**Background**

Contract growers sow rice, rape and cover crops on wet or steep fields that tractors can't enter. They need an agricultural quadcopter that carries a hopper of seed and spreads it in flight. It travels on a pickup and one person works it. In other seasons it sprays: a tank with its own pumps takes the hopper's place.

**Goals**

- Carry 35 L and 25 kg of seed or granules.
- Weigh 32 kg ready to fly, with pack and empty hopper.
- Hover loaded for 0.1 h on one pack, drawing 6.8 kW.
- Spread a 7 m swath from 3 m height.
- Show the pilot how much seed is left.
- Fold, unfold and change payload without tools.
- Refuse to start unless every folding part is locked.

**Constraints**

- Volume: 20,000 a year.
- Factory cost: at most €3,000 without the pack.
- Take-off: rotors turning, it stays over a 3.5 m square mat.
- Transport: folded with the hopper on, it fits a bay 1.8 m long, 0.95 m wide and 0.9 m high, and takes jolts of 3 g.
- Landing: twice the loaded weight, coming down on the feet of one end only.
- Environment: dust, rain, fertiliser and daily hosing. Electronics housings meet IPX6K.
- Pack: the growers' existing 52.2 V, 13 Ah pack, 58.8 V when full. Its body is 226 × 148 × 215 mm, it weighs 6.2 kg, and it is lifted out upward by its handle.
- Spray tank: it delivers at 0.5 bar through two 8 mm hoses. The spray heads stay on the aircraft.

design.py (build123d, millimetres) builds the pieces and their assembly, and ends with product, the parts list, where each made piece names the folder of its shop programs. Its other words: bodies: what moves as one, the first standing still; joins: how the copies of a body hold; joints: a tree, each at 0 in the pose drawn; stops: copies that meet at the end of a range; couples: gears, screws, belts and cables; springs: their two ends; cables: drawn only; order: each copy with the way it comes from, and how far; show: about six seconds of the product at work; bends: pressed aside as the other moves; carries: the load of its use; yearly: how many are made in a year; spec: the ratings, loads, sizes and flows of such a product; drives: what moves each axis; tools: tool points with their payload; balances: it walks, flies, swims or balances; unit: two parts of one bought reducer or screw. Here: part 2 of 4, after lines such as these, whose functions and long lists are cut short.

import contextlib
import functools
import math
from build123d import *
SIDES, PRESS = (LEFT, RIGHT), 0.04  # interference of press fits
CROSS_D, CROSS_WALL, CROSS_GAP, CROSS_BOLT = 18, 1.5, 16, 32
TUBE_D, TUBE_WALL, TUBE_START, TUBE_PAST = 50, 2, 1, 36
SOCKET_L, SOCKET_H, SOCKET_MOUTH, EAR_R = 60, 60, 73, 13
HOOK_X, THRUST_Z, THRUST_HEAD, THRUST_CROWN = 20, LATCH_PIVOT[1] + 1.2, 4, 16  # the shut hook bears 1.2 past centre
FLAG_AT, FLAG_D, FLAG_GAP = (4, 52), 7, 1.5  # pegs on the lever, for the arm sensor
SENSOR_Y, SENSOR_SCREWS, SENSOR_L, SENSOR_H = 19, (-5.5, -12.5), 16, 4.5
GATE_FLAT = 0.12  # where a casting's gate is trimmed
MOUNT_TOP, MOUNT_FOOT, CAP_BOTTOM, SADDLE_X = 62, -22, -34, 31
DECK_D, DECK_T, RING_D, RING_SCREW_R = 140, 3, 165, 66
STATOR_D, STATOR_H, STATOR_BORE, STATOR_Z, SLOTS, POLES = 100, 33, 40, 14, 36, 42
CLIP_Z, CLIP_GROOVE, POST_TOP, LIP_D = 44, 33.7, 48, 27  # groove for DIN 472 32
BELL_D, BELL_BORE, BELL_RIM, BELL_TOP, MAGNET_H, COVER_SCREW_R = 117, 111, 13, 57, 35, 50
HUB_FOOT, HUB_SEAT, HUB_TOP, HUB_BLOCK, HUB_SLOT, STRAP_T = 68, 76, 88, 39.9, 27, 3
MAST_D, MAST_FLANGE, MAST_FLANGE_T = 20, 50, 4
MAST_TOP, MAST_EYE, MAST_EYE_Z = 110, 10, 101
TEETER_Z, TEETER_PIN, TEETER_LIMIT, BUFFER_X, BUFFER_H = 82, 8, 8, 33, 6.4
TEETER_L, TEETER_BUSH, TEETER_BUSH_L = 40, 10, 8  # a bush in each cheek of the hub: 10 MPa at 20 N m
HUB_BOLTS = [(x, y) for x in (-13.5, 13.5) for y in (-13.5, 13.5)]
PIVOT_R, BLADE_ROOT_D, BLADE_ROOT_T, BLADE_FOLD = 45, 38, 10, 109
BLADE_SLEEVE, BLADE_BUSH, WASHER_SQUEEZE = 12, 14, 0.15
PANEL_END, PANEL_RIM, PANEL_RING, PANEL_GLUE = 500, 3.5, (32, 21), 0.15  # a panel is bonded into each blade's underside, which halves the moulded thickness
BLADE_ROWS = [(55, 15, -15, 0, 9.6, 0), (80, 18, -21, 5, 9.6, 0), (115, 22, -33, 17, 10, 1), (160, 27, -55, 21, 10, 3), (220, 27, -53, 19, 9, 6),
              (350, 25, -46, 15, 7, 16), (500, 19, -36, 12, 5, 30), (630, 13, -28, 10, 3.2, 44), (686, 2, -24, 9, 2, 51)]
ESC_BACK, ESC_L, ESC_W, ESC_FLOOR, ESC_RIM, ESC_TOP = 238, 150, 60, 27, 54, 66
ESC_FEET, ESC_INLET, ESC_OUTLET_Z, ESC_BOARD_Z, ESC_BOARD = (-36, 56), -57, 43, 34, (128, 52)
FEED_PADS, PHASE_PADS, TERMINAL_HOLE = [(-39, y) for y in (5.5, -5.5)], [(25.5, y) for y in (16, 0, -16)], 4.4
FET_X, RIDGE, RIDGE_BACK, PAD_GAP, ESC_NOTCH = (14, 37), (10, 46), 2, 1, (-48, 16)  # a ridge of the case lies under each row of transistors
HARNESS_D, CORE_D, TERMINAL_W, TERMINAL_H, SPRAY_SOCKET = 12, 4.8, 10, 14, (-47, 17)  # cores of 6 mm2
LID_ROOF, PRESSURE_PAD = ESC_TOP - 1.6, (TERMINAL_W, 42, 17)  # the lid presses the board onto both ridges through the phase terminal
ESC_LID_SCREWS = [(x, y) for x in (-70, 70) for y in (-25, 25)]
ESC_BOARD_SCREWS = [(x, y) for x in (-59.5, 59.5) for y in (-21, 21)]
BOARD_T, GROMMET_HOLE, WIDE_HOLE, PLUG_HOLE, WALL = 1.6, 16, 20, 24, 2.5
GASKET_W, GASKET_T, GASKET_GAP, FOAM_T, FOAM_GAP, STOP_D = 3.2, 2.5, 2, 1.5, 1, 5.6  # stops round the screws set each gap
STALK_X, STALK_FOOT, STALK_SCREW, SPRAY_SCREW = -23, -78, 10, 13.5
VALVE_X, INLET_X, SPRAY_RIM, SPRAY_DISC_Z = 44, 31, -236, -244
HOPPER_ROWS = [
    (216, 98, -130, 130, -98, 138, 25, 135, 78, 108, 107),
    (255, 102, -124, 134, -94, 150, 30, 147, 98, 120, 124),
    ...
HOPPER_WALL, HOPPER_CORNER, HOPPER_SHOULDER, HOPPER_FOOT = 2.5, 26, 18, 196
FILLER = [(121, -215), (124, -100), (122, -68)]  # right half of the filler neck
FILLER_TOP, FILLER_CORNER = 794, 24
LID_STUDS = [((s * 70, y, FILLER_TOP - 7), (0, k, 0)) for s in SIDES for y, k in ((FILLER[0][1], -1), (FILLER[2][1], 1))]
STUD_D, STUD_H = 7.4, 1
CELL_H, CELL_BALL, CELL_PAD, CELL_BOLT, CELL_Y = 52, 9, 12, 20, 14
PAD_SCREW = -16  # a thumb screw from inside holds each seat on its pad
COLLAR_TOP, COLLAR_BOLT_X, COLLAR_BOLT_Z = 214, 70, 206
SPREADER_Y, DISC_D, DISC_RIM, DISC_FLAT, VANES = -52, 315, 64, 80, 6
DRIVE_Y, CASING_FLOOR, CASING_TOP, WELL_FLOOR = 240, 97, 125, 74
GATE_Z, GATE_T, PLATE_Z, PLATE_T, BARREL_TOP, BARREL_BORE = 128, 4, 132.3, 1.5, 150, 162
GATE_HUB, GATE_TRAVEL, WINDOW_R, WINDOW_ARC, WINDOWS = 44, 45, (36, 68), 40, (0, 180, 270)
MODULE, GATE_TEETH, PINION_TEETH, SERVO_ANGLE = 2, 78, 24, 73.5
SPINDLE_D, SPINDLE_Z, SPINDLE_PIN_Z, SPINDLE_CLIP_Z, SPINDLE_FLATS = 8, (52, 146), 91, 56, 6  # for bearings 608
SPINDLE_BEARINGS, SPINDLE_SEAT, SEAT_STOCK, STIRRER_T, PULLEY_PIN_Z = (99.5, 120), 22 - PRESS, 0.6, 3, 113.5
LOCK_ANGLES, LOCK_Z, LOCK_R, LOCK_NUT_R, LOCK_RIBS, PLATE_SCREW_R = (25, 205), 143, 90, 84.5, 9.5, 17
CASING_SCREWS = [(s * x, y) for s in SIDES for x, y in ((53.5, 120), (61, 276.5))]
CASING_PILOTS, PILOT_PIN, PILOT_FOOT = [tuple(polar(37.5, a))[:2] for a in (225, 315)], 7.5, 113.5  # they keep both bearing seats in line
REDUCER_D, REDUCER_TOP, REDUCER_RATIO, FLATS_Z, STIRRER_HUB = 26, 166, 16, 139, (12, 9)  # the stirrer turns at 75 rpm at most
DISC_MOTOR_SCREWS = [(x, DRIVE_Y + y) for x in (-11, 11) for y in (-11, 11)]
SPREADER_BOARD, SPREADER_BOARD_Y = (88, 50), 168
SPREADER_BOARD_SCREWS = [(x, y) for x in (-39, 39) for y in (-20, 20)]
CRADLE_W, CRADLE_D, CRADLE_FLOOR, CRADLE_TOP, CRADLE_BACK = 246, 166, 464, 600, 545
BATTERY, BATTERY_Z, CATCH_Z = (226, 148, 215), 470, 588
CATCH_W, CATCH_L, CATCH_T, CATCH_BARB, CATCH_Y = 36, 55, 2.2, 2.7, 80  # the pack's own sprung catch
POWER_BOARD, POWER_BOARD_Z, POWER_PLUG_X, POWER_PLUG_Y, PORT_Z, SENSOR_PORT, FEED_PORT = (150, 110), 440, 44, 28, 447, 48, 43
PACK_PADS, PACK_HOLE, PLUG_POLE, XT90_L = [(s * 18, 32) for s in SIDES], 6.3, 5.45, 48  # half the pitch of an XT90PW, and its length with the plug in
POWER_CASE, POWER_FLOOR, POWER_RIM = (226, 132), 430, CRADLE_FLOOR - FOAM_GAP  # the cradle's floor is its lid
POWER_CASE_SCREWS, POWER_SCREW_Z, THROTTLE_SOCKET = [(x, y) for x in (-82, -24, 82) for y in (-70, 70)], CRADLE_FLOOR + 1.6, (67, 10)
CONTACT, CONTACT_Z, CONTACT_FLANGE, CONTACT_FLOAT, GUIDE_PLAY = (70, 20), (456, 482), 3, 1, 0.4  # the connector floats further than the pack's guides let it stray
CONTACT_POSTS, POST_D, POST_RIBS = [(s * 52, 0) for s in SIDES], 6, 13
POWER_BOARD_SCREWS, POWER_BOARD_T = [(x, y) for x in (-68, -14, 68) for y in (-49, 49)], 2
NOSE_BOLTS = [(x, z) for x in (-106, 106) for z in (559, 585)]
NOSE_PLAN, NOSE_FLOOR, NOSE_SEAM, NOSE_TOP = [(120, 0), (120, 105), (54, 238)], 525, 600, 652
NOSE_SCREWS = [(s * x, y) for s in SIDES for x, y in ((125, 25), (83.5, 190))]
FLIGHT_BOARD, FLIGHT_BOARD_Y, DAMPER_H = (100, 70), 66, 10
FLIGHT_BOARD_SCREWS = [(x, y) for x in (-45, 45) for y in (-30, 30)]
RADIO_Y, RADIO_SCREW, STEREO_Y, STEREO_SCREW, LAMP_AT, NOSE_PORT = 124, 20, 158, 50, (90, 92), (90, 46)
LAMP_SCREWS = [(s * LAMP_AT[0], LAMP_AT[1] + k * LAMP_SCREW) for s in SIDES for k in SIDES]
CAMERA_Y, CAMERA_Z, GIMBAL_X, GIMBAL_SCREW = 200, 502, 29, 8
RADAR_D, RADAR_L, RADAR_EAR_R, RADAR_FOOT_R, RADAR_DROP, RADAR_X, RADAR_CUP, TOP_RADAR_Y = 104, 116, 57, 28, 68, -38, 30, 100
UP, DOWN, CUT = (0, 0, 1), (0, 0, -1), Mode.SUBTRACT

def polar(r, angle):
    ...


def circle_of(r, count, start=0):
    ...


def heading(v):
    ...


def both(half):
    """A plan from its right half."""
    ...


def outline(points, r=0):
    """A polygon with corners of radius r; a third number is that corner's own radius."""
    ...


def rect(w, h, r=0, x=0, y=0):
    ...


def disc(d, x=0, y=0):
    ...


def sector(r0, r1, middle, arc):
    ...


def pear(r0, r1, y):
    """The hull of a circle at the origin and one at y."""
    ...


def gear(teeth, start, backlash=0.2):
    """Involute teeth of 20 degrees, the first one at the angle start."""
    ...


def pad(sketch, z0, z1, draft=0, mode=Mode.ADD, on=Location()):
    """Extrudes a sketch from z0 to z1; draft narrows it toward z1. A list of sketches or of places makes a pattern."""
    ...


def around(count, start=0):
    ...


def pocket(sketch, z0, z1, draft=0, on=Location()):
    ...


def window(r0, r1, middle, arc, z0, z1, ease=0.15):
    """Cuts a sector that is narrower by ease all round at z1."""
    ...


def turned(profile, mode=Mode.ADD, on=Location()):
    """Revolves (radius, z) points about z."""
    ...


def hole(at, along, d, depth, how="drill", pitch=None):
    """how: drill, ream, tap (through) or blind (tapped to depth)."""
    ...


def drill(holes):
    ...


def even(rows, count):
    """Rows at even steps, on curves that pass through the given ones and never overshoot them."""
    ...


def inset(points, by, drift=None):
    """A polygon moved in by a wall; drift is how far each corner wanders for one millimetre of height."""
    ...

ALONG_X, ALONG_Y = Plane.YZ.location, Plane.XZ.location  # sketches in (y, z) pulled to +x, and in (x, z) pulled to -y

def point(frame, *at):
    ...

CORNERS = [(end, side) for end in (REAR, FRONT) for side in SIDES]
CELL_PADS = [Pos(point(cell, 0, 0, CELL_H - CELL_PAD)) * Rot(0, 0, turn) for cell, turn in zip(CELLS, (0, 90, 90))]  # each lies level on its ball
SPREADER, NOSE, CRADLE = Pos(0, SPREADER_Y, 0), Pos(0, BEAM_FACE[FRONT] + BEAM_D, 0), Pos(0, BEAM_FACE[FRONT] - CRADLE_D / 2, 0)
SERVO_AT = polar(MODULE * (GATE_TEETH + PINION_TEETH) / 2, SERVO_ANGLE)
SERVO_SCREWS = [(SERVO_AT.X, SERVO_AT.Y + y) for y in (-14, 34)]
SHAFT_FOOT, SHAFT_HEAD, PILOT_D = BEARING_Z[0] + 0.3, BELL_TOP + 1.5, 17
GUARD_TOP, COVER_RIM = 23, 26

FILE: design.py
def make_motor_guard():
    with BuildPart() as p:
        turned([(62, -2), (73, -2, 2), (77, GUARD_TOP - 2), (RING_D / 2 - 2, GUARD_TOP - 2), (RING_D / 2 - 1.9, GUARD_TOP), (75.3, GUARD_TOP, 1), (71.3, 0, 0.6), (62.1, 0)])
        for at in circle_of(RING_SCREW_R, 3, 30):
            pocket(disc(3.4, *at), 0, -2)
    return p.part


def make_rotor_cover():
    """It turns with the bell and throws rain clear of the guard."""
    r = RING_D / 2
    with BuildPart() as p:
        turned([(r, COVER_RIM), (r - 0.3, 34, 3), (63, 43, 4), (61.5, BELL_TOP + 1.6, 4), (45.1, BELL_TOP + 1.6), (45, BELL_TOP), (60, BELL_TOP, 2.4), (61.5, 42, 5.6), (r - 1.9, 33, 1.4), (r - 1.6, COVER_RIM)])
        for at in circle_of(COVER_SCREW_R, 3, 30):
            pocket(disc(3.4, *at), BELL_TOP, BELL_TOP + 2)
    return p.part


MAST_PROFILE = [(MAST_D / 2 - 2, MAST_TOP), (MAST_D / 2, MAST_TOP - 2), (MAST_D / 2, HUB_FOOT - 2), (13, BELL_TOP + MAST_FLANGE_T), (MAST_FLANGE / 2, BELL_TOP + MAST_FLANGE_T), (MAST_FLANGE / 2, BELL_TOP)]
MAST_HOLES = [hole((0, -MAST_D / 2, MAST_EYE_Z), (0, 1, 0), MAST_EYE, MAST_D), hole((0, 0, MAST_TOP), DOWN, 5.5, MAST_TOP - MAST_EYE_Z - 2),
              hole((0, 0, MAST_EYE_Z - 4), DOWN, 5, MAST_EYE_Z - TEETER_Z - 7, "tap"), hole((0, -MAST_D / 2, TEETER_Z), (0, 1, 0), TEETER_PIN, MAST_D, "ream"),
              *[hole((*at, BELL_TOP), UP, 5.5, MAST_FLANGE_T) for at in HUB_BOLTS]]


def make_rotor_mast():
    """The blade hub teeters on it. A set screw under its eye locks the pin."""
    with BuildPart() as p:
        turned([(0, MAST_TOP), *MAST_PROFILE, (PILOT_D / 2, BELL_TOP), (PILOT_D / 2, SHAFT_HEAD + 0.1), (0, SHAFT_HEAD + 0.1)])
        drill(MAST_HOLES)
    return p.part


HUB_PARTING, HUB_STEP = (HUB_FOOT + HUB_SEAT) / 2, HUB_BLOCK / 2 + 3
HUB_HOLES = [*[hole((*at, HUB_TOP), DOWN, 5, 10, "blind") for at in HUB_BOLTS], *[hole((s * PIVOT_R, 0, HUB_SEAT), DOWN, 8, HUB_SEAT - HUB_FOOT, "tap") for s in SIDES]]
TEETER_HOLE = hole((0, -HUB_BLOCK / 2, TEETER_Z), (0, 1, 0), TEETER_BUSH, HUB_BLOCK, "ream")
HUB_PLAN, STRAP_PLAN = (both([(24, -y, 10), (PIVOT_R + 14, -13, 12), (PIVOT_R + 14, 13, 12), (24, y, 10)]) for y in (HUB_BLOCK / 2 + 2.5, HUB_BLOCK / 2 - 0.5))


def make_blade_hub(raw=False):
    with BuildPart() as p:
        pad(outline(HUB_PLAN), HUB_PARTING, HUB_SEAT + 1, 4)
        pad(outline(HUB_PLAN), HUB_PARTING, HUB_FOOT, 4)
        pad(rect(HUB_BLOCK + 2, HUB_BLOCK + 4, 7), HUB_PARTING, HUB_TOP + 1 * raw, 4)
        if not raw:
            pocket([rect(50, 50, 0, s * (HUB_STEP + 25)) for s in SIDES], HUB_SEAT, HUB_TOP)
            pocket([rect(120, 10, 0, 0, s * (HUB_BLOCK / 2 + 5)) for s in SIDES], HUB_SEAT - 1, HUB_TOP)
            with BuildSketch(Plane.XY.offset(HUB_FOOT)):
                SlotOverall(HUB_SLOT, MAST_D + 0.2)
            extrude(amount=HUB_TOP - HUB_FOOT, mode=CUT)
            drill([*HUB_HOLES, TEETER_HOLE])
    return p.part


STRAP_HOLES = [*[(5.5, *at) for at in HUB_BOLTS], (8.2, -PIVOT_R, 0), (8.2, PIVOT_R, 0), (24, 0, 0)]


def make_blade_strap():
    with BuildPart() as p:
        pad(outline(STRAP_PLAN), 0, STRAP_T)
        for d, x, y in STRAP_HOLES:
            pocket(disc(d, x, y), 0, STRAP_T)
    return p.part


def bluffness(r):
    """1 at the blade's neck, 0 where it has become an aerofoil."""
    return min(max((130 - r) / 70, 0), 1)


def mean_point(row, t):
    """On the camber line, at the share t of the chord."""
    r, lead, trail, pitch, _, rise = row
    y = lead + (trail - lead) * t
    return Vector(r - PIVOT_R, y, rise + y * math.tan(math.radians(pitch)) + 0.16 * (lead - trail) * t * (1 - t) * (1 - bluffness(r)))


def aerofoil(row):
    """Points of the upper and the lower face, from the leading edge back."""
    bluff, thick, faces = bluffness(row[0]), row[4], [[], []]
    edge = 0.45 + 1.5 * bluff
    for k in range(9):
        t = (1 - math.cos(math.pi * k / 8)) / 2
        half = edge + (thick / 2 - edge) * math.sin(math.pi * t ** (0.5 + 0.5 * bluff))
        for face, s in zip(faces, (1, -1)):
            face.append(mean_point(row, t) + (0, 0, s * half))
    return faces


BLADE_STATIONS, BLADE_EYE = 56, hole((0, 0, BLADE_ROOT_T / 2), DOWN, BLADE_BUSH, BLADE_ROOT_T, "ream")


@functools.cache
def blade_form():
    """Its origin is on the pivot."""
    sections = []
    for row in even(BLADE_ROWS, BLADE_STATIONS):
        upper, lower = aerofoil(row)
        steps = [(1 - math.cos(math.pi * k / 8)) / 2 for k in range(9)]
        sections.append(Face(Wire([Edge.make_spline(upper, parameters=steps), Edge.make_line(upper[-1], lower[-1]), Edge.make_spline(lower[::-1], parameters=steps), Edge.make_line(lower[0], upper[0])])))
    with BuildPart(mode=Mode.PRIVATE) as p:
        loft(sections)
        for s in SIDES:
            pad(disc(BLADE_ROOT_D), 0, s * BLADE_ROOT_T / 2, 1)
    return p.part


def panel_room(gap):
    """The recess under the blade's mean surface, less a gap. It runs round the eye, so the pivot holds the panel too."""
    sections = []
    for row in [row for row in even(BLADE_ROWS, BLADE_STATIONS) if row[0] < PANEL_END]:
        r, chord = row[0], row[1] - row[2]
        front, back = (PANEL_RIM + gap) / chord, 0.84 - r / 1170 + 0.1 * bluffness(r) - gap / chord  # behind it the blade is under 5 thick
        a, middle, b = (mean_point(row, t) - (gap, 0, gap) for t in (front, (front + back) / 2, back))
        half, flare, down = (a - b) / 2, (a - b).normalized() * 2, Vector(r / 250, 0, -80)
        sections.append(Face(Wire.make_polygon([middle + half, middle - half, middle - half - flare + down, middle + half + flare + down])))
    with BuildPart(mode=Mode.PRIVATE) as p:
        loft(sections)
        pad(disc(PANEL_RING[0] - 2 * gap), 0.4 - gap, -60, -1)
        pocket(disc(PANEL_RING[1] + 2 * gap), 1, -90, 1)
    return p.part


@functools.cache
def blade(spin, raw):
    with BuildPart() as p:
        add(blade_form())
        add(panel_room(0), mode=CUT)
        for s in SIDES:
            pocket(disc(BLADE_BUSH - 0.6), s * BLADE_ROOT_T / 2, 0, 1)
        if not raw:
            drill([BLADE_EYE])
        if spin < 0:
            mirror(about=Plane.XZ, mode=Mode.REPLACE)
    return p.part


def blade_panel(spin):
    with BuildPart() as p:
        add(blade_form())
        add(panel_room(PANEL_GLUE), mode=Mode.INTERSECT)
        if spin < 0:
            mirror(about=Plane.XZ, mode=Mode.REPLACE)
    return p.part


def make_blade_panel_ccw():
    return blade_panel(1)


def make_blade_panel_cw():
    return blade_panel(-1)


def make_blade_ccw(raw=False):
    return blade(1, raw)


def make_blade_cw(raw=False):
    return blade(-1, raw)


# ======== Speed controller
CASE_HOLES = [*[hole((*at, ESC_RIM), DOWN, 3, 8, "blind") for at in ESC_LID_SCREWS], *[hole((*at, ESC_BOARD_Z), DOWN, 3, 5.5, "blind") for at in ESC_BOARD_SCREWS],
              hole((ESC_L / 2, 0, ESC_OUTLET_Z), (-1, 0, 0), GROMMET_HOLE, 4)]


def make_controller_case(raw=False):
    with BuildPart() as p:
        pad(rect(ESC_L, ESC_W, 5), ESC_RIM, ESC_FLOOR, 1.5)
        pad([rect(3, ESC_W + 12, 0, 9 * k) for k in range(-5, 6)], ESC_RIM, ESC_FLOOR, 1.5)
        pad(rect(ESC_L - 6, 42, 4), ESC_FLOOR, 17, 2)
        pocket(rect(ESC_L - 11, 36, 2), 17, ESC_FLOOR, 3)
        pocket(disc(TUBE_D), -ESC_L / 2, ESC_L / 2, on=ALONG_X)
        pocket(outline(controller_room()), ESC_RIM, ESC_FLOOR + 2, 1.5)
        for z in (ESC_BOARD_Z, ESC_FLOOR - 2):
            pad([disc(7.5, *at) for at in ESC_BOARD_SCREWS], ESC_FLOOR + 1, z, 3)
        pad([rect(*RIDGE, 2, x - RIDGE_BACK) for x in FET_X], ESC_FLOOR + 1, ESC_BOARD_Z - PAD_GAP, 3)
        pocket([rect(RIDGE[0] - 5, 33, 1.5, x - RIDGE_BACK) for x in FET_X], ESC_FLOOR, ESC_FLOOR + 3, 4)
        for x in ESC_FEET:
            pad(disc(12, x), ESC_FLOOR, TUBE_D / 2 + 1, 3)
            pocket(disc(5.8, x), ESC_FLOOR + 2, TUBE_D / 2, 3)
        pocket(disc(WIDE_HOLE + 0.2, ESC_INLET), ESC_FLOOR + 2, ESC_FLOOR, 3)
        if not raw:
            drill(CASE_HOLES)
    return p.part


def controller_room(wall=2.2):
    """The room inside the case, which goes round the lid's screws."""
    x, y, step = ESC_L / 2 - wall, ESC_W / 2 - wall, 7.5
    return both([(x - step, -y, 2), (x - step, step - y, 4), (x, step - y, 2), (x, y - step, 2), (x - step, y - step, 4), (x - step, y, 2)])


LID_Z = ESC_RIM + GASKET_GAP


def make_controller_lid():
    with BuildPart() as p:
        pad(rect(ESC_L, ESC_W, 5), LID_Z, LID_Z + 2, 2)
        pad(rect(ESC_L - 20, ESC_W - 3, 6), LID_Z + 1, ESC_TOP, 14)
        pocket(rect(ESC_L - 23, ESC_W - 6, 4.5), LID_Z, LID_ROOF, 14)
        for at in ESC_LID_SCREWS:
            pad(disc(STOP_D, *at), LID_Z, ESC_RIM, 3)
            pocket(disc(3.6, *at), LID_Z + 2, ESC_RIM, 2)
    return p.part


def make_controller_gasket():
    with BuildPart() as p:
        pad(rect(ESC_L, ESC_W, 5), 0, GASKET_T)
        pocket(outline(controller_room(GASKET_W)), 0, GASKET_T)
        for at in ESC_LID_SCREWS:
            pocket(disc(STOP_D + 0.2, *at), 0, GASKET_T)
    return p.part


def board(size, screws, *holes, notch=None, thick=BOARD_T):
    """holes: a diameter and its places. notch: the x it reaches to from the -x edge, and its width."""
    with BuildPart() as p:
        with BuildSketch():
            RectangleRounded(*size, 3)
            for d, places in ((3.2, screws), *holes):
                with Locations(*places):
                    Circle(d / 2, mode=CUT)
            if notch:
                with Locations((-size[0] / 2, 0)):
                    SlotOverall(size[0] + 2 * notch[0], notch[1], mode=CUT)
        extrude(amount=thick)
    return p.part


def make_controller_board():
    return board(ESC_BOARD, ESC_BOARD_SCREWS, (TERMINAL_HOLE, [*FEED_PADS, *PHASE_PADS]), notch=ESC_NOTCH)


def make_power_board():
    plugs = [(side * POWER_PLUG_X, end * POWER_PLUG_Y + s * PLUG_POLE) for end, side in CORNERS for s in SIDES]
    return board(POWER_BOARD, POWER_BOARD_SCREWS, (PACK_HOLE, PACK_PADS), (3.8, plugs), (POST_RIBS + 1, CONTACT_POSTS), thick=POWER_BOARD_T)


def make_flight_board():
    return board(FLIGHT_BOARD, FLIGHT_BOARD_SCREWS)


def make_spreader_board():
    return board(SPREADER_BOARD, SPREADER_BOARD_SCREWS)


# ======== Atomizer
def make_atomizer_stalk():
    with BuildPart() as p:
        pad(pear(22, 10, VALVE_X), STALK_FOOT, STALK_FOOT + 3, 2, on=Rot(0, 0, -90))
        pad(rect(19, 34, 7), STALK_FOOT + 1, CAP_BOTTOM, 1.5)
        pocket(rect(14, 29, 4.5), STALK_FOOT, CAP_BOTTOM - WALL, 1.5)
        for s in SIDES:
            pad(disc(8.6, 0, s * STALK_SCREW), CAP_BOTTOM - 1, CAP_BOTTOM - 12, 1)
            pocket(disc(3.5, 0, s * STALK_SCREW), CAP_BOTTOM, CAP_BOTTOM - 12, 0.55)
            pocket(disc(3.4, s * SPRAY_SCREW), STALK_FOOT, STALK_FOOT + 3)
        pocket(disc(7), CAP_BOTTOM, CAP_BOTTOM - WALL, 1)
        pocket(disc(10.4, VALVE_X), STALK_FOOT + 3, STALK_FOOT, 1)
    return p.part


INLET_TOP = -204


def make_atomizer_housing():
    with BuildPart() as p:
        turned([(0, STALK_FOOT), (22, STALK_FOOT, 2), (23.5, -194), (25.5, -196), (26, -216, 8), (37, -229, 2), (37.2, SPRAY_RIM), (0, SPRAY_RIM)])
        pad(disc(8, INLET_X), -228, INLET_TOP, 1)
        turned([(0, STALK_FOOT - 2.5), (20, STALK_FOOT - 2.5, 1), (21.5, -195), (23.5, -197), (24, -217, 10), (35, -230, 1), (35.2, SPRAY_RIM), (0, SPRAY_RIM)], CUT)
        pocket(disc(4.6, INLET_X), -230, INLET_TOP, 0.6)
        for d, x in ((7, 0), (3.4, SPRAY_SCREW), (3.4, -SPRAY_SCREW)):
            pocket(disc(d, x), STALK_FOOT, STALK_FOOT - 3)
    return p.part


def flatted(d, across):
    """A shaft's section with two flats."""
    return (disc(d) & rect(2 * d, across)).face()


def make_atomizer_disc():
    z = SPRAY_DISC_Z
    with BuildPart() as p:
        pad(disc(82), z, z + 2, 2)
        pad(disc(12), z + 1, z + 8, 1)
        pad(rect(20, 1.2, 0, 24), z + 1, z + 4, 2, on=around(24))
        pad(rect(2.5, 2, 0, 39), z + 1, z + 6.5, 2, on=around(24, 7.5))
        pocket(flatted(6.1, 5.1), z, z + 8)
    return p.part


# ======== Hopper
def hopper_plan(row):
    return both(list(zip(row[1::2], row[2::2])))


HOPPER_STATIONS = 40


def hopper_skin(wall):
    rows, sections = even(HOPPER_ROWS, HOPPER_STATIONS), []
    for k, row in enumerate(rows):
        a, b = rows[max(k - 1, 0)], rows[min(k + 1, len(rows) - 1)]
        drift = [(Vector(*q) - Vector(*p)) / (b[0] - a[0]) for p, q in zip(hopper_plan(a), hopper_plan(b))]
        sections.append((Pos(0, 0, min(row[0], rows[-1][0] - wall)) * outline(inset(hopper_plan(row), wall, k and drift), HOPPER_CORNER - wall)).outer_wire())
    return Solid.make_loft(sections)


def dent(view, seen, plan, r, wall):
    """A rounded hollow, from an upright view and its plan, grown by a wall."""
    with BuildPart() as p:
        pad(outline(inset(view, -wall)), -400, 400, on=seen)
        pad(outline(inset(plan, -wall)), 0, 1000, mode=Mode.INTERSECT)
        fillet(p.edges(), r + wall)
    return p.part


def lid_stud():
    """x is up: a ramp above, a square ledge below."""
    with BuildPart() as p:
        pad(disc(STUD_D), -1, STUD_H, 2)
        pocket(outline([(0, STUD_H), (5, -0.5), (5, STUD_H)]), -5, 5, on=ALONG_Y)
    return p.part


@functools.cache
def hopper_body(wall=0):
    """The solid inside the hopper's outer face, or, with its wall, inside the inner one."""
    rear_seat, side_seat = (round(ball.position.Z + CELL_PAD, 2) for ball in CELL_PADS[:2])
    side_dent = dent([(150, side_seat), (150, 452), (190, 400), (300, 400), (300, side_seat)], ALONG_Y, [(140, -24), (300, -80), (300, 160), (140, 160)], 6, wall)
    with BuildPart() as p:
        add(hopper_skin(wall))
        fillet(p.faces().sort_by(Axis.Z)[-1].edges(), HOPPER_SHOULDER - wall)
        extrude(p.faces().sort_by(Axis.Z)[0], HOPPER_ROWS[0][0] - HOPPER_FOOT, dir=DOWN)
        pad(outline(inset(both(FILLER), wall), FILLER_CORNER - wall), 760, FILLER_TOP)
        fillet(p.faces().filter_by(Plane.XY).sort_by(Axis.Z)[-2].inner_wires()[0].edges(), 4 + wall)
        add(dent([(-197, 400), (-197, rear_seat), (-290, rear_seat), (-290, 400)], ALONG_X, both([(42, -300), (30, -170)]), 6, wall), mode=CUT)
        add(dent([(-205, 400), (-205, 461), (-290, 570), (-290, 400)], ALONG_X, both([(44, -300), (32, -170)]), 10, wall), mode=CUT)
        add([side_dent, side_dent.mirror(Plane.YZ)], mode=CUT)
        add(dent([(-48, 470), (200, 215), (200, 900), (-48, 900)], ALONG_X, both([(70, -60), (118, 220)]), 24, wall), mode=CUT)  # room for the hand at the battery
        fillet(p.edges(Select.NEW), 9 - wall)
        for at, out in LID_STUDS:
            add(Pos(Vector(at) - Vector(out) * (wall + 4.5)) * Solid.make_sphere(5) if wall else Plane(at, x_dir=UP, z_dir=out).location * lid_stud())
    return p.part


COLLAR_FACES = ((HOPPER_ROWS[0][2], -1), (HOPPER_ROWS[0][-1], 1))  # y of the outlet's rear and front face


def collar_holes(out):
    return [hole((s * COLLAR_BOLT_X, y + k * out, COLLAR_BOLT_Z), (0, -k, 0), 5.5, 5) for s in SIDES for y, k in COLLAR_FACES]


LEVEL_ROW = even(HOPPER_ROWS, HOPPER_STATIONS)[8]
LEVEL_HOLE = hole((0, LEVEL_ROW[2], LEVEL_ROW[0]), (0, 1, 0), 10, 5)
HOPPER_HOLES = [*collar_holes(0), LEVEL_HOLE, *[hole(point(ball, PAD_SCREW, 0, CELL_PAD), UP, 6, 4) for ball in CELL_PADS]]


def make_hopper():
    """It holds about 50 L to the brim: the rated 35 L, and room for their heap. Three hollows seat and centre it on the load cells."""
    with BuildPart() as p:
        add(hopper_body())
        add(hopper_body(HOPPER_WALL), mode=CUT)
        drill(HOPPER_HOLES)
    return p.part


LID_RIM = FILLER_TOP - 14
LID_HOLES = [hole(Vector(at) + Vector(out) * 2.2, -Vector(out), 8, 3) for at, out in LID_STUDS]


def make_hopper_lid(raw=False):
    """Its skirt snaps over four studs on the filler neck, and the tab peels it off."""
    with BuildPart() as p:
        pad(outline(inset(both(FILLER), -2.3), FILLER_CORNER + 2.3), LID_RIM, FILLER_TOP + 2, 1.2)
        pad(outline(inset(both(FILLER), -6), FILLER_CORNER + 6), LID_RIM, LID_RIM + 2, 2)
        pad(rect(60, 28, 8, 0, FILLER[0][1]), LID_RIM, LID_RIM + 2, 2)
        pocket(outline(inset(both(FILLER), -0.3), FILLER_CORNER + 0.3), LID_RIM, FILLER_TOP, 1.3)
        for x in (-70, 0, 70):
            pad(rect(1.4, 104, 0, x, (FILLER[0][1] + FILLER[2][1]) / 2), FILLER_TOP + 1, FILLER_TOP - 5, 1)
        if not raw:
            drill(LID_HOLES)
    return p.part


# ======== Spreader
THROAT_FOOT = PLATE_Z + PLATE_T
THROAT_HOLES = [*collar_holes(3.2), *[hole(polar(BARREL_BORE / 2, a) + (0, SPREADER_Y, LOCK_Z), polar(-1, a), 5.2, 5) for a in LOCK_ANGLES]]


def funnel(grow, r):
    """From the round neck up to the hopper's outlet."""
    top = (Pos(0, 0, HOPPER_FOOT - 0.5) * outline(inset(hopper_plan(HOPPER_ROWS[0]), -grow), HOPPER_CORNER + grow)).outer_wire()
    axis = Vector(0, SPREADER_Y, BARREL_TOP + 2)
    neck = Wire([Edge.make_three_point_arc(*[axis + polar(r, heading(e @ t - axis)) for t in (0, 0.5, 1)]) for e in top.order_edges()])
    return Solid.make_loft([neck, top], ruled=True)


def throat_body(wall=0):
    grow, r, z = 3.2 - wall, BARREL_BORE / 2 - 0.4 - wall, HOPPER_FOOT - 0.5
    drop = 2 * (3 - wall) / 3
    with BuildPart() as p:
        add(Pos(0, 0, -drop) * funnel(grow, r))
        top = lambda g: outline(inset(hopper_plan(HOPPER_ROWS[0]), -g), HOPPER_CORNER + g)
        loft([Pos(0, 0, z - drop) * top(grow), Pos(0, 0, COLLAR_TOP) * top(grow + 0.2)], ruled=True)
        turned([(0, THROAT_FOOT), (r - 0.2, THROAT_FOOT), (r, BARREL_TOP + 2 - drop), (0, BARREL_TOP + 2 - drop)], on=SPREADER)
    return p.part


def make_hopper_throat(raw=False):
    with BuildPart() as p:
        add(throat_body())
        add(throat_body(3), mode=CUT)
        if not raw:
            drill(THROAT_HOLES)
    return p.part


def casing_plan(grow=0):
    return pear(32 + grow, 68 + grow, DRIVE_Y)


CASING_RIM, SERVO_TAB_Z, SPREADER_BOARD_Z, SERVO_HUB = CASING_TOP - FOAM_GAP, 116, 103, (12, 9)
DECK_PORTS, SOCKET_FLANGE, PLUG_L = {"Spreader": (16, 16, (-30, 208)), "Level": (10, 8, (-36, 166))}, 3, 32  # panel thread, plug's thread, place
SPREADER_SOCKETS = {"supply": (-30, -3), "disc motor": (26, -3), "gate servo": (24, -19), "level switch": (-26, -19)}  # all beside the belt
GRIP_X, GRIP_W = -112, 16


def make_drive_casing(raw=False):
    floor = CASING_FLOOR + WALL
    with BuildPart() as p:
        pad(casing_plan(), CASING_RIM, CASING_FLOOR, 1.5)
        fillet(p.edges().group_by(Axis.Z)[0], 5)
        pocket(rect(20, 2, 0, 0, DRIVE_Y + 69 - GATE_FLAT), CASING_RIM, CASING_RIM - 6)
        turned([(0, WELL_FLOOR), (38, WELL_FLOOR, 7), (41, floor), (0, floor)], on=Pos(0, DRIVE_Y))
        for at in CASING_SCREWS:
            pad(disc(10, *at), CASING_RIM, CASING_TOP - 14, 1)
            pad(disc(STOP_D, *at), CASING_RIM, CASING_TOP, 3)
        pad([disc(PILOT_PIN + 4.5, *at) for at in CASING_PILOTS], CASING_RIM, PILOT_FOOT - WALL, 1)
        with BuildPart(mode=CUT) as room:
            pad(casing_plan(-WALL), CASING_RIM, floor, 1.5)
            fillet(room.edges().group_by(Axis.Z)[0], 2.5)
            turned([(0, WELL_FLOOR + WALL), (35.8, WELL_FLOOR + WALL, 4.5), (38.6, floor + 1), (0, floor + 1)], on=Pos(0, DRIVE_Y))
        pad(disc(28), floor - 1, floor + 6.5, 1)
        pocket(disc(SPINDLE_SEAT - SEAT_STOCK * raw), floor + 7, floor, 1 * raw)  # seat of bearing 608
        pocket(disc(14), floor, CASING_FLOOR, 1)
        pocket([disc(PILOT_PIN + 0.14, *at) for at in CASING_PILOTS], CASING_TOP, PILOT_FOOT, 1)
        pocket([disc(3.8, *at) for at in CASING_PILOTS], PILOT_FOOT, PILOT_FOOT - WALL)
        for at in CASING_SCREWS:
            pocket(disc(2.9, *at), CASING_TOP, CASING_TOP - 12, 0.55)
        for at in SERVO_SCREWS:
            pad(disc(7, *at), floor - 1, SERVO_TAB_Z, 1)
            pocket(disc(2.4, *at), SERVO_TAB_Z, SERVO_TAB_Z - 10, 0.55)
        for x, y in SPREADER_BOARD_SCREWS:
            pad(disc(7, x, y + SPREADER_BOARD_Y), floor - 1, SPREADER_BOARD_Z, 1)
            pad(disc(6, x, y + SPREADER_BOARD_Y), floor - 1, CASING_FLOOR - 3, 5)
            pocket(disc(2.3, x, y + SPREADER_BOARD_Y), SPREADER_BOARD_Z, SPREADER_BOARD_Z - 7.3)
        pocket([rect(3.4, 6.4, 1.6, *at) for at in DISC_MOTOR_SCREWS], WELL_FLOOR, WELL_FLOOR + WALL)  # the motor slides to tension the belt
    return p.part


CASING_SEAL = 0, -WALL - 1


def make_casing_gasket():
    return foam_gasket(*map(casing_plan, CASING_SEAL))


DECK_HOLES = [hole(polar(LOCK_R, a) + (0, 0, LOCK_Z), polar(-1, a), 5.5, 10) for a in LOCK_ANGLES]
SKIRT_Z = CASING_FLOOR + 1

def make_spreader_body(raw=False):
    """The barrel round the gate, and the deck that closes the drive casing."""
    r, top = BARREL_BORE / 2, CASING_TOP + WALL
    with BuildPart() as p:
        turned([(r + 1, SKIRT_Z), (r + 11, SKIRT_Z), (r + 10.9, SKIRT_Z + 2.5), (r + 3.6, SKIRT_Z + 2.5, 1), (r + 2.7, BARREL_TOP - 1), (r + 0.3, BARREL_TOP - 1), (r, CASING_TOP)])
        for a in LOCK_ANGLES:
            pad(rect(8, 14.5, 1.5, LOCK_R - 3.5), SKIRT_Z + 1, BARREL_TOP - 1.5, 0.6, on=Rot(0, 0, a))
            pocket(rect(10, LOCK_RIBS, 1, r + 8.2), SKIRT_Z, LOCK_Z - 6.5, 0.6, on=Rot(0, 0, a))
            pocket(rect(3, 8.4, 0, LOCK_NUT_R + 1.35), BARREL_TOP, LOCK_Z - 4, 0.6, on=Rot(0, 0, a))  # takes a square nut DIN 562 M5
        pocket(casing_plan(3.1), SKIRT_Z, CASING_TOP, 1)
        pocket(disc(57, SERVO_AT.X, SERVO_AT.Y), BARREL_TOP, top, 1)
        pad([casing_plan(2.5), rect(50, GRIP_W, 3, GRIP_X + 25, DRIVE_Y)], CASING_TOP, top, 2)
        pad([rect(90, 2.6, 0, GRIP_X + 47, DRIVE_Y), rect(2.6, GRIP_W - 3, 0, GRIP_X + 2.5, DRIVE_Y)], top - 1, top + 12, 1)  # a grip, to turn the spreader until its knobs find their holes
        for at in CASING_SCREWS:
            pad(disc(11, *at), CASING_TOP, top, 2)
            pocket(disc(3.8, *at), CASING_TOP, top)
        for at in CASING_PILOTS:
            pad(disc(11, *at), CASING_TOP, top, 2)
            pad(disc(PILOT_PIN, *at), CASING_TOP, PILOT_FOOT, 1)
            pocket(disc(2.9, *at), PILOT_FOOT, CASING_TOP, 0.55)
        turned([(10, SPINDLE_BEARINGS[1]), (13.5, SPINDLE_BEARINGS[1]), (13.7, CASING_TOP + 1), (27, CASING_TOP + 1), (27, GATE_Z), (GATE_HUB / 2, GATE_Z), (GATE_HUB / 2 - 0.05, PLATE_Z),
                (GATE_HUB / 2 - 2.4, PLATE_Z), (GATE_HUB / 2 - 2.5, top), (13.2, top), (13, 129.5), (9.6, 129.5), (9.5, PLATE_Z), (0, PLATE_Z), (0, CASING_TOP), (10, CASING_TOP)])
        for at in circle_of(PLATE_SCREW_R, 3, 90):
            pad(disc(7, *at), top - 1, PLATE_Z, 1)
            pad(disc(4.8, *at), top - 1, CASING_TOP - 1.5, 5)
            pocket(disc(2.3, *at), PLATE_Z, PLATE_Z - 7.3)
        pocket(disc(SPINDLE_SEAT - SEAT_STOCK * raw), SPINDLE_BEARINGS[1], SPINDLE_BEARINGS[1] + 7, 1 * raw)  # seats of bearing 608 and its seal
        pocket(disc(14), CASING_TOP, PLATE_Z)
        pocket(disc(SERVO_HUB[0] + 1, SERVO_AT.X, SERVO_AT.Y), CASING_TOP, top)
        pocket([disc(d + 0.3, *at) for d, _, at in DECK_PORTS.values()], CASING_TOP, top)
        if not raw:
            drill(DECK_HOLES)
    return p.part


def make_gate():
    """Drawn open. A gap between its teeth faces the pinion."""
    with BuildPart() as p:
        pad(gear(GATE_TEETH, SERVO_ANGLE + 180 / GATE_TEETH), 0, GATE_T)
        pocket(disc(GATE_HUB + 0.45), GATE_T, 0, 1)
        for a in WINDOWS:
            window(*WINDOW_R, a, WINDOW_ARC, GATE_T, 0)
    return p.part


def make_gate_pinion():
    with BuildPart() as p:
        pad(gear(PINION_TEETH, SERVO_ANGLE + 180), 0, GATE_T)
        pocket(flatted(*[size + 0.1 for size in SERVO_HUB]), 0, GATE_T)
    return p.part


PLATE_D, PLATE_HOLES = BARREL_BORE - 1, [(10, 0, 0), *[(3.2, *at) for at in circle_of(PLATE_SCREW_R, 3, 90)]]


def make_outlet_plate():
    with BuildPart() as p:
        pad(disc(PLATE_D), 0, PLATE_T)
        for sketch in [*[disc(*h) for h in PLATE_HOLES], *[sector(*WINDOW_R, a, WINDOW_ARC) for a in WINDOWS]]:
            pocket(sketch, 0, PLATE_T)
    return p.part


SPINDLE_HOLES = [hole((0, -SPINDLE_D / 2, z), (0, 1, 0), d, SPINDLE_D) for z, d in ((SPINDLE_PIN_Z, 3), (PULLEY_PIN_Z, 3), (SPINDLE_CLIP_Z, 2))]
STIRRER_Z, SPINDLE_THREAD = REDUCER_TOP + 1, (60, DISC_FLAT + 1)
SPINDLE_PROFILE = [(2.5, SPINDLE_Z[0]), (3, SPINDLE_Z[0] + 0.5), (3, SPINDLE_THREAD[0] - 1), (SPINDLE_D / 2, SPINDLE_THREAD[0]), (SPINDLE_D / 2, SPINDLE_Z[1])]


def make_disc_shaft():
    with BuildPart() as p:
        turned([(0, SPINDLE_Z[0]), *SPINDLE_PROFILE, (0, SPINDLE_Z[1])])
        for s in SIDES:
            pocket(rect(10, 4, 0, 0, s * (SPINDLE_FLATS / 2 + 2)), FLATS_Z, SPINDLE_Z[1])
        drill(SPINDLE_HOLES)
    return p.part


STIRRER_R, STIRRER_W, STIRRER_H = 56, 22, 28


def make_stirrer():
    t = STIRRER_T
    with BuildPart() as p:
        pad(outline(both([(STIRRER_R, 0, 2 * t), (STIRRER_R, STIRRER_H), (STIRRER_R - t, STIRRER_H), (STIRRER_R - t, t, t)])), -STIRRER_W / 2, STIRRER_W / 2, on=ALONG_X)
        pocket(flatted(*[size + 0.2 for size in STIRRER_HUB]), 0, t)
    return p.part


DISC_SPACER = 5
DISC_HUB_TOP = SPINDLE_BEARINGS[0] - DISC_SPACER  # the thumb nut clamps hub, spacer and bearing against the pulley


def make_spreader_disc():
    r, z = DISC_D / 2, DISC_FLAT
    with BuildPart() as p:
        pad(rect(r - 14, 3.2, 0, r / 2 + 1), DISC_RIM, z + 14, 1, on=around(VANES))
        turned([(0, 0), (r + 1, 0), (r + 1, DISC_RIM + 1), (84, z + 1), (0, z + 1)], CUT)
        turned([(88, z + 15), (r, DISC_RIM + 7), (r, z + 15)], CUT)
        turned([(0, z), (84, z), (r, DISC_RIM), (r - 0.1, DISC_RIM + WALL), (84, z + WALL), (9, z + WALL), (8.8, DISC_HUB_TOP), (0, DISC_HUB_TOP)])
        for ring, deep in ((58, 4), (82, 5), (102, 8)):
            turned([(ring - 1, z + 5 - deep), (ring - 0.8, z - deep), (ring + 0.8, z - deep), (ring + 1, z + 5 - deep)])
        pad(rect(62, 2, 0, 51), z + 1, z - 3.5, 1, on=around(VANES, 180 / VANES))
        pocket(disc(SPINDLE_D + 0.4), DISC_HUB_TOP, z, 0.5)
        pocket(rect(3.3, 20), DISC_HUB_TOP, SPINDLE_PIN_Z - 2, 1)  # takes the drive pin
    return p.part


# ======== Battery cradle, nose and radars
CRADLE_RIM = [(-CRADLE_D, CRADLE_BACK), (-40, CRADLE_BACK), (50, CRADLE_TOP), (CRADLE_D, CRADLE_TOP)]


def cradle_plan(by, front, z):
    return Pos(0, 0, z) * outline(both([(CRADLE_W / 2 - by, by - CRADLE_D / 2, 10 - by), (CRADLE_W / 2 - by, CRADLE_D / 2 - front)]))


def cradle_wall(z):
    """The front wall is flat outside, and thickens downward with its draft."""
    return WALL + (CRADLE_TOP - z) / 105


def make_battery_cradle():
    x, y, floor, lean = CRADLE_W / 2, CRADLE_D / 2, CRADLE_FLOOR + WALL, 1.8
    with BuildPart() as p:
        loft([cradle_plan(lean, 0, CRADLE_FLOOR), cradle_plan(0, 0, CRADLE_TOP)])
        with BuildPart(mode=CUT):
            loft([cradle_plan(lean + 2.2, cradle_wall(floor), floor), cradle_plan(2.2, WALL, CRADLE_TOP)])
            pocket([rect(26, 2.6, 0, s * (x - 12), at) for s in SIDES for at in (-48, 0, 48)], floor, BATTERY_Z, 0.6)  # ledges under the battery
            pocket([rect(14, 3.2, 0, s * (BATTERY[0] / 2 + GUIDE_PLAY + 7), k * 58) for s in SIDES for k in SIDES], floor, CRADLE_BACK - 8, 0.55)  # guides
            pocket([rect(3.2, 14, 0, s * 95, k * (BATTERY[1] / 2 + GUIDE_PLAY + 7)) for s in SIDES for k in SIDES], floor, CRADLE_BACK - 8, 0.55)
            pad(rect(BATTERY[0] + 8, BATTERY[1] + 8, 9), CRADLE_BACK - 8, CRADLE_BACK - 20, 18)  # their lead-in
        pocket(outline([*CRADLE_RIM[:3], (50, 700), (-CRADLE_D, 700)]), -x - 1, x + 1, on=ALONG_X)
        pad(contact_plan(CONTACT_FLOAT + 2.4), floor - 1, floor + 2.5, 1)  # a kerb keeps water off the connector's seal
        pocket(contact_plan(CONTACT_FLOAT + 0.3), floor + 2.5, CRADLE_FLOOR, 1)
        pocket([disc(3.8, *at) for at in POWER_CASE_SCREWS], floor, CRADLE_FLOOR)
        pocket([disc(8, *at) for at in POWER_CASE_SCREWS], floor, POWER_SCREW_Z, 3)
        pocket([disc(6, s * 108, k * 71) for s in SIDES for k in SIDES], floor, CRADLE_FLOOR)  # drains, outside the power case
        pocket([*[disc(5.5, *at) for at in NOSE_BOLTS], rect(CATCH_W + 4, 12, 1, 0, CATCH_Z - 6)], -y, 5 - y, 1, on=ALONG_Y)
    return p.part


def contact_plan(grow=0):
    return rect(CONTACT[0] + 2 * grow, CONTACT[1] + 2 * grow, 3 + grow)


def power_plan(by=0):
    x, y = (size / 2 - by for size in POWER_CASE)
    return both([(x, -y, 10 - by), (x, y, 10 - by)])


PORT_X, PORT_Y = (size / 2 - 0.2 for size in POWER_CASE)
POWER_PORTS = [*[((s * PORT_X, k * POWER_PLUG_Y, PORT_Z), (s, 0, 0)) for s in SIDES for k in SIDES], *[((k * SENSOR_PORT, -PORT_Y, PORT_Z), (0, -1, 0)) for k in (-1, 0, 1)],
               ((FEED_PORT, PORT_Y, PORT_Z), (0, 1, 0))]
POWER_HOLES = [hole(at, -Vector(out), PLUG_HOLE if out[0] else GROMMET_HOLE, 4) for at, out in POWER_PORTS]  # an arm's XT90 plug passes through its port
POWER_SEAL, CONTACT_SEAT = (power_plan(-0.5), power_plan(WALL + 0.7)), CONTACT_Z[0]
POST_HEAD = CONTACT_SEAT + CONTACT_FLANGE


def make_power_case(raw=False):
    """A sealed tub for the power board. Two ribbed posts take the push of the pack on its connector."""
    floor = POWER_FLOOR + WALL
    with BuildPart() as p:
        pad(outline(power_plan()), POWER_RIM, POWER_FLOOR, 0.7)
        for at in POWER_CASE_SCREWS:
            pad(disc(9.6, *at), POWER_RIM, POWER_RIM - 13, 1)
            pad(disc(STOP_D, *at), POWER_RIM, CRADLE_FLOOR, 3)
            pocket(disc(2.9, *at), CRADLE_FLOOR, CRADLE_FLOOR - 12, 0.55)
        pocket(outline(power_plan(WALL)), POWER_RIM, floor, 0.7)
        pad([disc(7, *at) for at in POWER_BOARD_SCREWS], floor, POWER_BOARD_Z, 1)
        pocket([disc(2.3, *at) for at in POWER_BOARD_SCREWS], POWER_BOARD_Z, floor - 1)
        for at in CONTACT_POSTS:
            pad(disc(POST_D + 0.5, *at), floor, POST_HEAD, 0.55)
            pad([rect(POST_RIBS, 2, 0, *at), rect(2, POST_RIBS, 0, *at)], floor, CONTACT_SEAT, 0.55)
            pocket(disc(2.3, *at), POST_HEAD, POST_HEAD - 8.5)
        if not raw:
            drill(POWER_HOLES)
    return p.part


def make_power_gasket():
    return foam_gasket(*map(outline, POWER_SEAL))


def nose_plan(side, front, rear, z):
    """The nose's outline, drawn in from the seam's at the sides, the tip and the back."""
    (x0, y0), (x1, y1), (x2, y2) = NOSE_PLAN
    return Pos(0, 0, z) * outline(both([(x0 - side, y0 + rear), (x1 - side, y1 - front / 4, 60), (x2 - 0.6 * side, y2 - front, 30)]))


TRAY_HOLES = [*[(3.4, x, y + FLIGHT_BOARD_Y) for x, y in FLIGHT_BOARD_SCREWS], *[(3.4, GIMBAL_X, CAMERA_Y + s * GIMBAL_SCREW) for s in SIDES], (8, 0, STEREO_Y), (8, GIMBAL_X, CAMERA_Y),
              *[(d, s * x, y) for s in SIDES for d, x, y in ((3.4, RADIO_SCREW, RADIO_Y), (3.4, STEREO_SCREW, STEREO_Y), (6, *LAMP_AT), (WIDE_HOLE, *NOSE_PORT))], *[(3.4, *at) for at in LAMP_SCREWS]]


def tray_body(wall=0):
    with BuildPart() as p:
        loft([nose_plan(8 + wall, 12 + wall, 1.4 * wall, NOSE_FLOOR + wall), nose_plan(wall, wall, wall, NOSE_SEAM)])
        fillet([e for e in p.edges().group_by(Axis.Z)[0] if e.center().Y > 10], 6 - wall)
    return p.part


def make_nose_tray():
    with BuildPart() as p:
        add(tray_body())
        pad(nose_plan(-10, -6, 0, 0), NOSE_SEAM, NOSE_SEAM - 2)
        for at in NOSE_SCREWS:
            pad(disc(8, *at), NOSE_SEAM - 1, NOSE_SEAM - 14, 1)
            pad(disc(STOP_D + 1, *at), NOSE_SEAM, NOSE_SEAM + FOAM_GAP, 3)
            pocket(disc(2.9, *at), NOSE_SEAM + FOAM_GAP, NOSE_SEAM - 12, 0.55)
        add(tray_body(WALL), mode=CUT)
        pocket([disc(*h) for h in TRAY_HOLES], NOSE_FLOOR, NOSE_FLOOR + WALL)
        for at in NOSE_BOLTS:
            pocket(disc(5.5, *at), -5, 1, on=ALONG_Y)
    return p.part


NOSE_SEAL = [inset(both([(*NOSE_PLAN[0], 0), (*NOSE_PLAN[1], 60 - by), (*NOSE_PLAN[2], 30 - by)]), by) for by in (-0.8, WALL + 0.7)]


def foam_gasket(outside, inside):
    with BuildPart() as p:
        pad(outside, 0, FOAM_T)
        pocket(inside, 0, FOAM_T)
    return p.part


def make_nose_gasket():
    return foam_gasket(*map(outline, NOSE_SEAL))


def cover_body(wall=0):
    with BuildPart() as p:
        loft([nose_plan(1.15 * wall, 1.5 * wall, wall, NOSE_SEAM), nose_plan(14 + 0.9 * wall, 24 + wall, 5 + wall, NOSE_SEAM + 32 - wall / 2), nose_plan(34 + 0.4 * wall, 62 + 0.3 * wall, 14 + 0.7 * wall, NOSE_TOP - wall)])
    return p.part


def make_nose_cover():
    with BuildPart() as p:
        add(cover_body())
        pad(nose_plan(-10, -6, -1, 0), NOSE_SEAM, NOSE_SEAM + 2)
        add(cover_body(WALL), mode=CUT)
        for at in NOSE_SCREWS:
            pocket(disc(3.8, *at), NOSE_SEAM, NOSE_SEAM + 2)
        for x, y in circle_of(RADAR_EAR_R, 3, 30):
            pad(disc(7, x, y + TOP_RADAR_Y), NOSE_TOP - 1, NOSE_TOP - 10, 1)
            pocket(disc(2.3, x, y + TOP_RADAR_Y), NOSE_TOP, NOSE_TOP - 8.5)
        for d, x, y in [(10, 0, 0), *[(3.4, *at) for at in circle_of(RADAR_FOOT_R, 3, 30)]]:
            pocket(disc(d, x, y + TOP_RADAR_Y), NOSE_TOP, NOSE_TOP - WALL)
    return p.part


def make_radome():
    r = RADAR_D / 2
    with BuildPart() as p:
        for at in circle_of(RADAR_EAR_R, 3, 30):
            pad(disc(10, *at), 0, 2)
        turned([(r - 1, 0), (r + 1.6, 0), (r + 1.5, 6), (r + 0.7, 7), (r + 0.6, 13), (r, 14), (r - 1.5, RADAR_L, 10), (0, RADAR_L), (0, RADAR_L - 1.8), (r - 3.3, RADAR_L - 1.8, 8.2), (r - 1.8, 14)])
        pocket(rect(20, 2, 0, 0, r + 2.6 - GATE_FLAT), 0, 7)
        pad(disc(12), RADAR_L - 1, RADAR_L + 6, 3)
        pocket(disc(8.4), RADAR_L - 2, RADAR_L + 4.2, 3)
        for at in circle_of(RADAR_EAR_R, 3, 30):
            pad(disc(STOP_D, *at), 0, -FOAM_GAP, 3)
            pocket(disc(3.2, *at), -FOAM_GAP, 2)
    return p.part


RADOME_SEAL = RADAR_D + 3.6, RADAR_D - 3.6


def make_radome_gasket():
    return foam_gasket(*map(disc, RADOME_SEAL))


RADAR_BASE_HOLES = [hole((-12.5, RADAR_DROP, -RADAR_CUP / 2), (1, 0, 0), 4.5, 26)]


def make_radar_base(raw=False):
    """It hangs by its eye on the rear cross tube."""
    r, z = RADAR_D / 2, -RADAR_CUP
    with BuildPart() as p:
        turned([(0, z), (r - 8, z, 6), (r + 1.4, -10), (r + 1.6, 0), (0, 0)])
        pad(disc(25.5, 0, RADAR_DROP), 0, z, 0.6)
        for s in SIDES:
            pad(rect(3.4, 28, 0, s * 8, RADAR_DROP - 20), 0, z, 0.6)
        for at in circle_of(RADAR_EAR_R, 3, 30):
            pad(disc(9, *at), 0, -10, 1)
            pocket(disc(2.3, *at), 0, -8.5)
        turned([(0, z + WALL), (r - 9.6, z + WALL, 3.5), (r - 1.2, -9.5), (r - 1, 0), (0, 0)], CUT)
        pocket(disc(CROSS_D + 0.6, 0, RADAR_DROP), 0, z, 0.5)
        for d, x, y in [(GROMMET_HOLE, 0, 0), *[(3.4, *at) for at in circle_of(RADAR_FOOT_R, 3, 30)]]:
            pocket(disc(d, x, y), z, z + WALL)
        if not raw:
            drill(RADAR_BASE_HOLES)
    return p.part


# ======== Bought parts
def screw(d, length, head="cap"):
    """cap: ISO 4762; button: ISO 7380; pan: a thread-forming screw."""
    across, high = {"cap": ({3: 5.5, 4: 7, 5: 8.5, 6: 10, 8: 13}.get(d), d), "button": (1.9 * d, 0.55 * d), "pan": (1.9 * d, 0.83 * d)}[head]
    r, R = d / 2, across / 2
    tip = [(0.1 * d, -length), (r, 0.8 * d - length)] if head == "pan" else [(0.76 * r, -length), (r, 0.12 * d - length)]
    crown = {"cap": [(R, 0.9 * high), (0.9 * R, high)], "button": [(R, 0.45 * high, 0.3 * d), (0.5 * R, high)], "pan": [(R, 0.6 * high), (0.65 * R, high)]}[head]
    with BuildPart() as p:
        turned([(0, -length), *tip, (r, 0), (R, 0), *crown, (0, high)])
        pocket(outline(circle_of((0.46 if head == "cap" else 0.35) * d, 6)), 0.45 * high, high)
    return p.part


def nut(d, flats, high, collar=0):
    with BuildPart() as p:
        pad(outline(circle_of(flats / math.sqrt(3), 6)), 0, high)
        if collar:
            pad(disc(0.94 * flats), high, collar, 16)
        pocket(disc(d), 0, high + collar)
    return p.part


def make_square_nut():
    with BuildPart() as p:
        pad(rect(8, 8), 0, 2.7)
        pocket(disc(5), 0, 2.7)
    return p.part


def lathed(*profile):
    with BuildPart() as p:
        turned(profile)
    return p.part


def block(w, d, h, r=1):
    with BuildPart() as p:
        pad(rect(w, d, r), 0, h)
    return p.part


def terminal_block(poles, wide=TERMINAL_W):
    """The poles lie along y; a driver reaches each one's screw from above."""
    with BuildPart() as p:
        pad(rect(wide, max(poles) - min(poles) + wide, 1), 0, TERMINAL_H)
        pocket([disc(0.6 * wide, 0, y) for y in poles], TERMINAL_H, TERMINAL_H - 1.5)
    return p.part


def panel_socket(d, coupling):
    """Its flange seals on the deck; the thread below takes the nut, the one above the plug's ring."""
    return lathed((0, -8), (d / 2, -8), (d / 2, 0), (d / 2 + 3, 0), (d / 2 + 3, SOCKET_FLANGE), (coupling / 2, SOCKET_FLANGE), (coupling / 2, SOCKET_FLANGE + 8), (0, SOCKET_FLANGE + 8))


def cable_plug(coupling):
    r = coupling / 2
    return lathed((r, 0), (r + 2.5, 0, 0.5), (r + 2.5, 12), (r + 1, 13), (r + 1, PLUG_L - 10), (0.6 * r, PLUG_L), (0, PLUG_L), (0, 9), (r, 9))


def tapped(holes):
    return [{"male": False, "d": h["d"], "pitch": h["pitch"], "from": h["at"], "to": h["at"] + h["along"] * h["depth"]} for h in holes]


def stud(d, pitch, z0, z1):
    return [{"male": True, "d": d, "pitch": pitch, "from": [0, 0, z0], "to": [0, 0, z1]}]


def shoulder_screw(d, length, thread, thread_l):
    r = thread / 2
    with BuildPart() as p:
        turned([(0, -length - thread_l), (r - 0.6, -length - thread_l), (r, 0.6 - length - thread_l), (r, -length), (d / 2 - 0.02, -length), (d / 2 - 0.02, 0), (0.8 * d, 0), (0.8 * d, 0.7 * d, 1), (0, 0.7 * d)])
        pocket(outline(circle_of(0.29 * d, 6)), 0.3 * d, d)
    return p.part


STATOR_LUG = (-55, 0, 6)


def make_stator():
    with BuildPart() as p:
        pad(disc(72), STATOR_Z, STATOR_Z + STATOR_H)
        with Locations((0, 0, STATOR_Z + STATOR_H / 2)):
            with PolarLocations(41.5, SLOTS):
                Box(12, 5.6, STATOR_H + 8)
            with PolarLocations(STATOR_D / 2 - 1.6, SLOTS):
                Box(3, 7, STATOR_H)
        pad(rect(16, 16, 2, STATOR_LUG[0] + 3), STATOR_LUG[2], STATOR_Z - 3)
        pocket(disc(STATOR_BORE + 0.04), 0, 60)
    return p.part


def make_magnet_ring():
    with BuildPart() as p:
        pad(disc(BELL_BORE - 0.06), 0, MAGNET_H)
        pocket(disc(106), 0, MAGNET_H)
        with Locations((0, 0, MAGNET_H / 2)), PolarLocations(STATOR_D / 2 + 1.9, POLES):
            Box(2.8, 6.4, STATOR_H)
    return p.part


def make_circlip():
    with BuildPart() as p:
        pad(sector(13.6, CLIP_GROOVE / 2, 0, 325), 0, 1.2)
    return p.part


FEED_LANES, SENSOR_LANES = [(HARNESS_D, -2.7, 0), (4, 6.2, 0)], [(3, 3, 1.5), (3, -3, 1.5), (4, 0, -2.5)]  # each cable's diameter and place in its grommet
NOSE_LANES = [*[(3, *at) for at in circle_of(5.8, 5, 18)], (6, 0, 0)]


def grommet(d, lanes, grip=WALL, lip=1.2):
    """The hole squeezes its waist, which closes each bore on its cable."""
    r = d / 2
    with BuildPart() as p:
        turned([(0, -grip - 1.5), (r + lip, -grip - 1.5), (r + lip, -grip), (r + lip / 2, -grip), (r + lip / 2, 0), (r + 2, 0), (r + 2, 1.5), (0, 1.5)])
        pocket([disc(*lane) for lane in lanes], -grip - 2, 2)
    return p.part


def make_arm_sensor():
    """Its front looks at the arm's flag, and its top at the peg of the shut lever."""
    x, top = FLAG_AT[0] + 4, FLAG_AT[1] - FLAG_D / 2 - FLAG_GAP + 0.5 - SOCKET_H / 2
    with BuildPart() as p:
        pad(outline([(-SENSOR_L - 0.5, 0), (-0.5, 0), (-0.5, 7.5), (x, 7.5), (x, top, 1), (-9.2, top, 1), (-9.2, SENSOR_H), (-SENSOR_L - 0.5, SENSOR_H)]), -5, 5, on=ALONG_Y)
        pocket([disc(3.2, x) for x in SENSOR_SCREWS], 0, SENSOR_H)
        pocket(disc(6, SENSOR_SCREWS[0]), SENSOR_H, top)
    return p.part


def make_thrust_screw():
    with BuildPart() as p:
        pad(outline(circle_of(8 / math.sqrt(3), 6)), 0, THRUST_HEAD + 1)
        with Locations((0, 0, THRUST_HEAD - THRUST_CROWN)):
            Sphere(THRUST_CROWN, mode=Mode.INTERSECT)
        turned([(0, -12), (1.9, -12), (2.5, -11.4), (2.5, 0), (0, 0)])
    return p.part


CELL_TAPS = [hole((s * CELL_BOLT, 0, 0), UP, 5, 13) for s in SIDES]
PAD_TAP = hole((PAD_SCREW, 0, CELL_PAD), DOWN, 5, 8)


def make_load_cell():
    with BuildPart() as p:
        with Locations((0, 0, CELL_H - CELL_PAD)):
            Sphere(CELL_BALL)
        pad(outline(both([(28, 0), (28, 22, 4), (16, 28), (16, 35)])), -12, 12, on=ALONG_Y)
        drill(CELL_TAPS)
    return p.part


def make_load_pad():
    """It spreads the load over the hopper's thin wall."""
    with BuildPart() as p:
        pad(rect(50, 18, 8), CELL_PAD, 4, 15)
        Sphere(CELL_BALL, mode=CUT)
        drill([PAD_TAP])
    return p.part


def keyed_end(z0, z1, z2, d=8, hub=(6, 5)):
    """An output shaft from z0, with two flats from z1 to z2 and an M3 thread in its end."""
    with BuildPart() as p:
        pad(disc(d), z0, z1)
        pad(flatted(*hub), z1, z2)
        drill([end_tap(z1, z2)])
    return p.part


def end_tap(z1, z2):
    return hole((0, 0, z2), (0, 0, z1 - z2), 3, 8)


SPRAY_TAPS = [hole((s * SPRAY_SCREW, 0, STALK_FOOT - WALL), DOWN, 3, 6) for s in SIDES]
SPRAY_SHAFT, SERVO_SHAFT = (-185, SPRAY_DISC_Z + 8, SPRAY_DISC_Z + 0.2), (112, GATE_Z, GATE_Z + GATE_T - 0.2)


REDUCER_SHAFT = SPINDLE_Z[1] + 5, STIRRER_Z, STIRRER_Z + STIRRER_T - 0.2
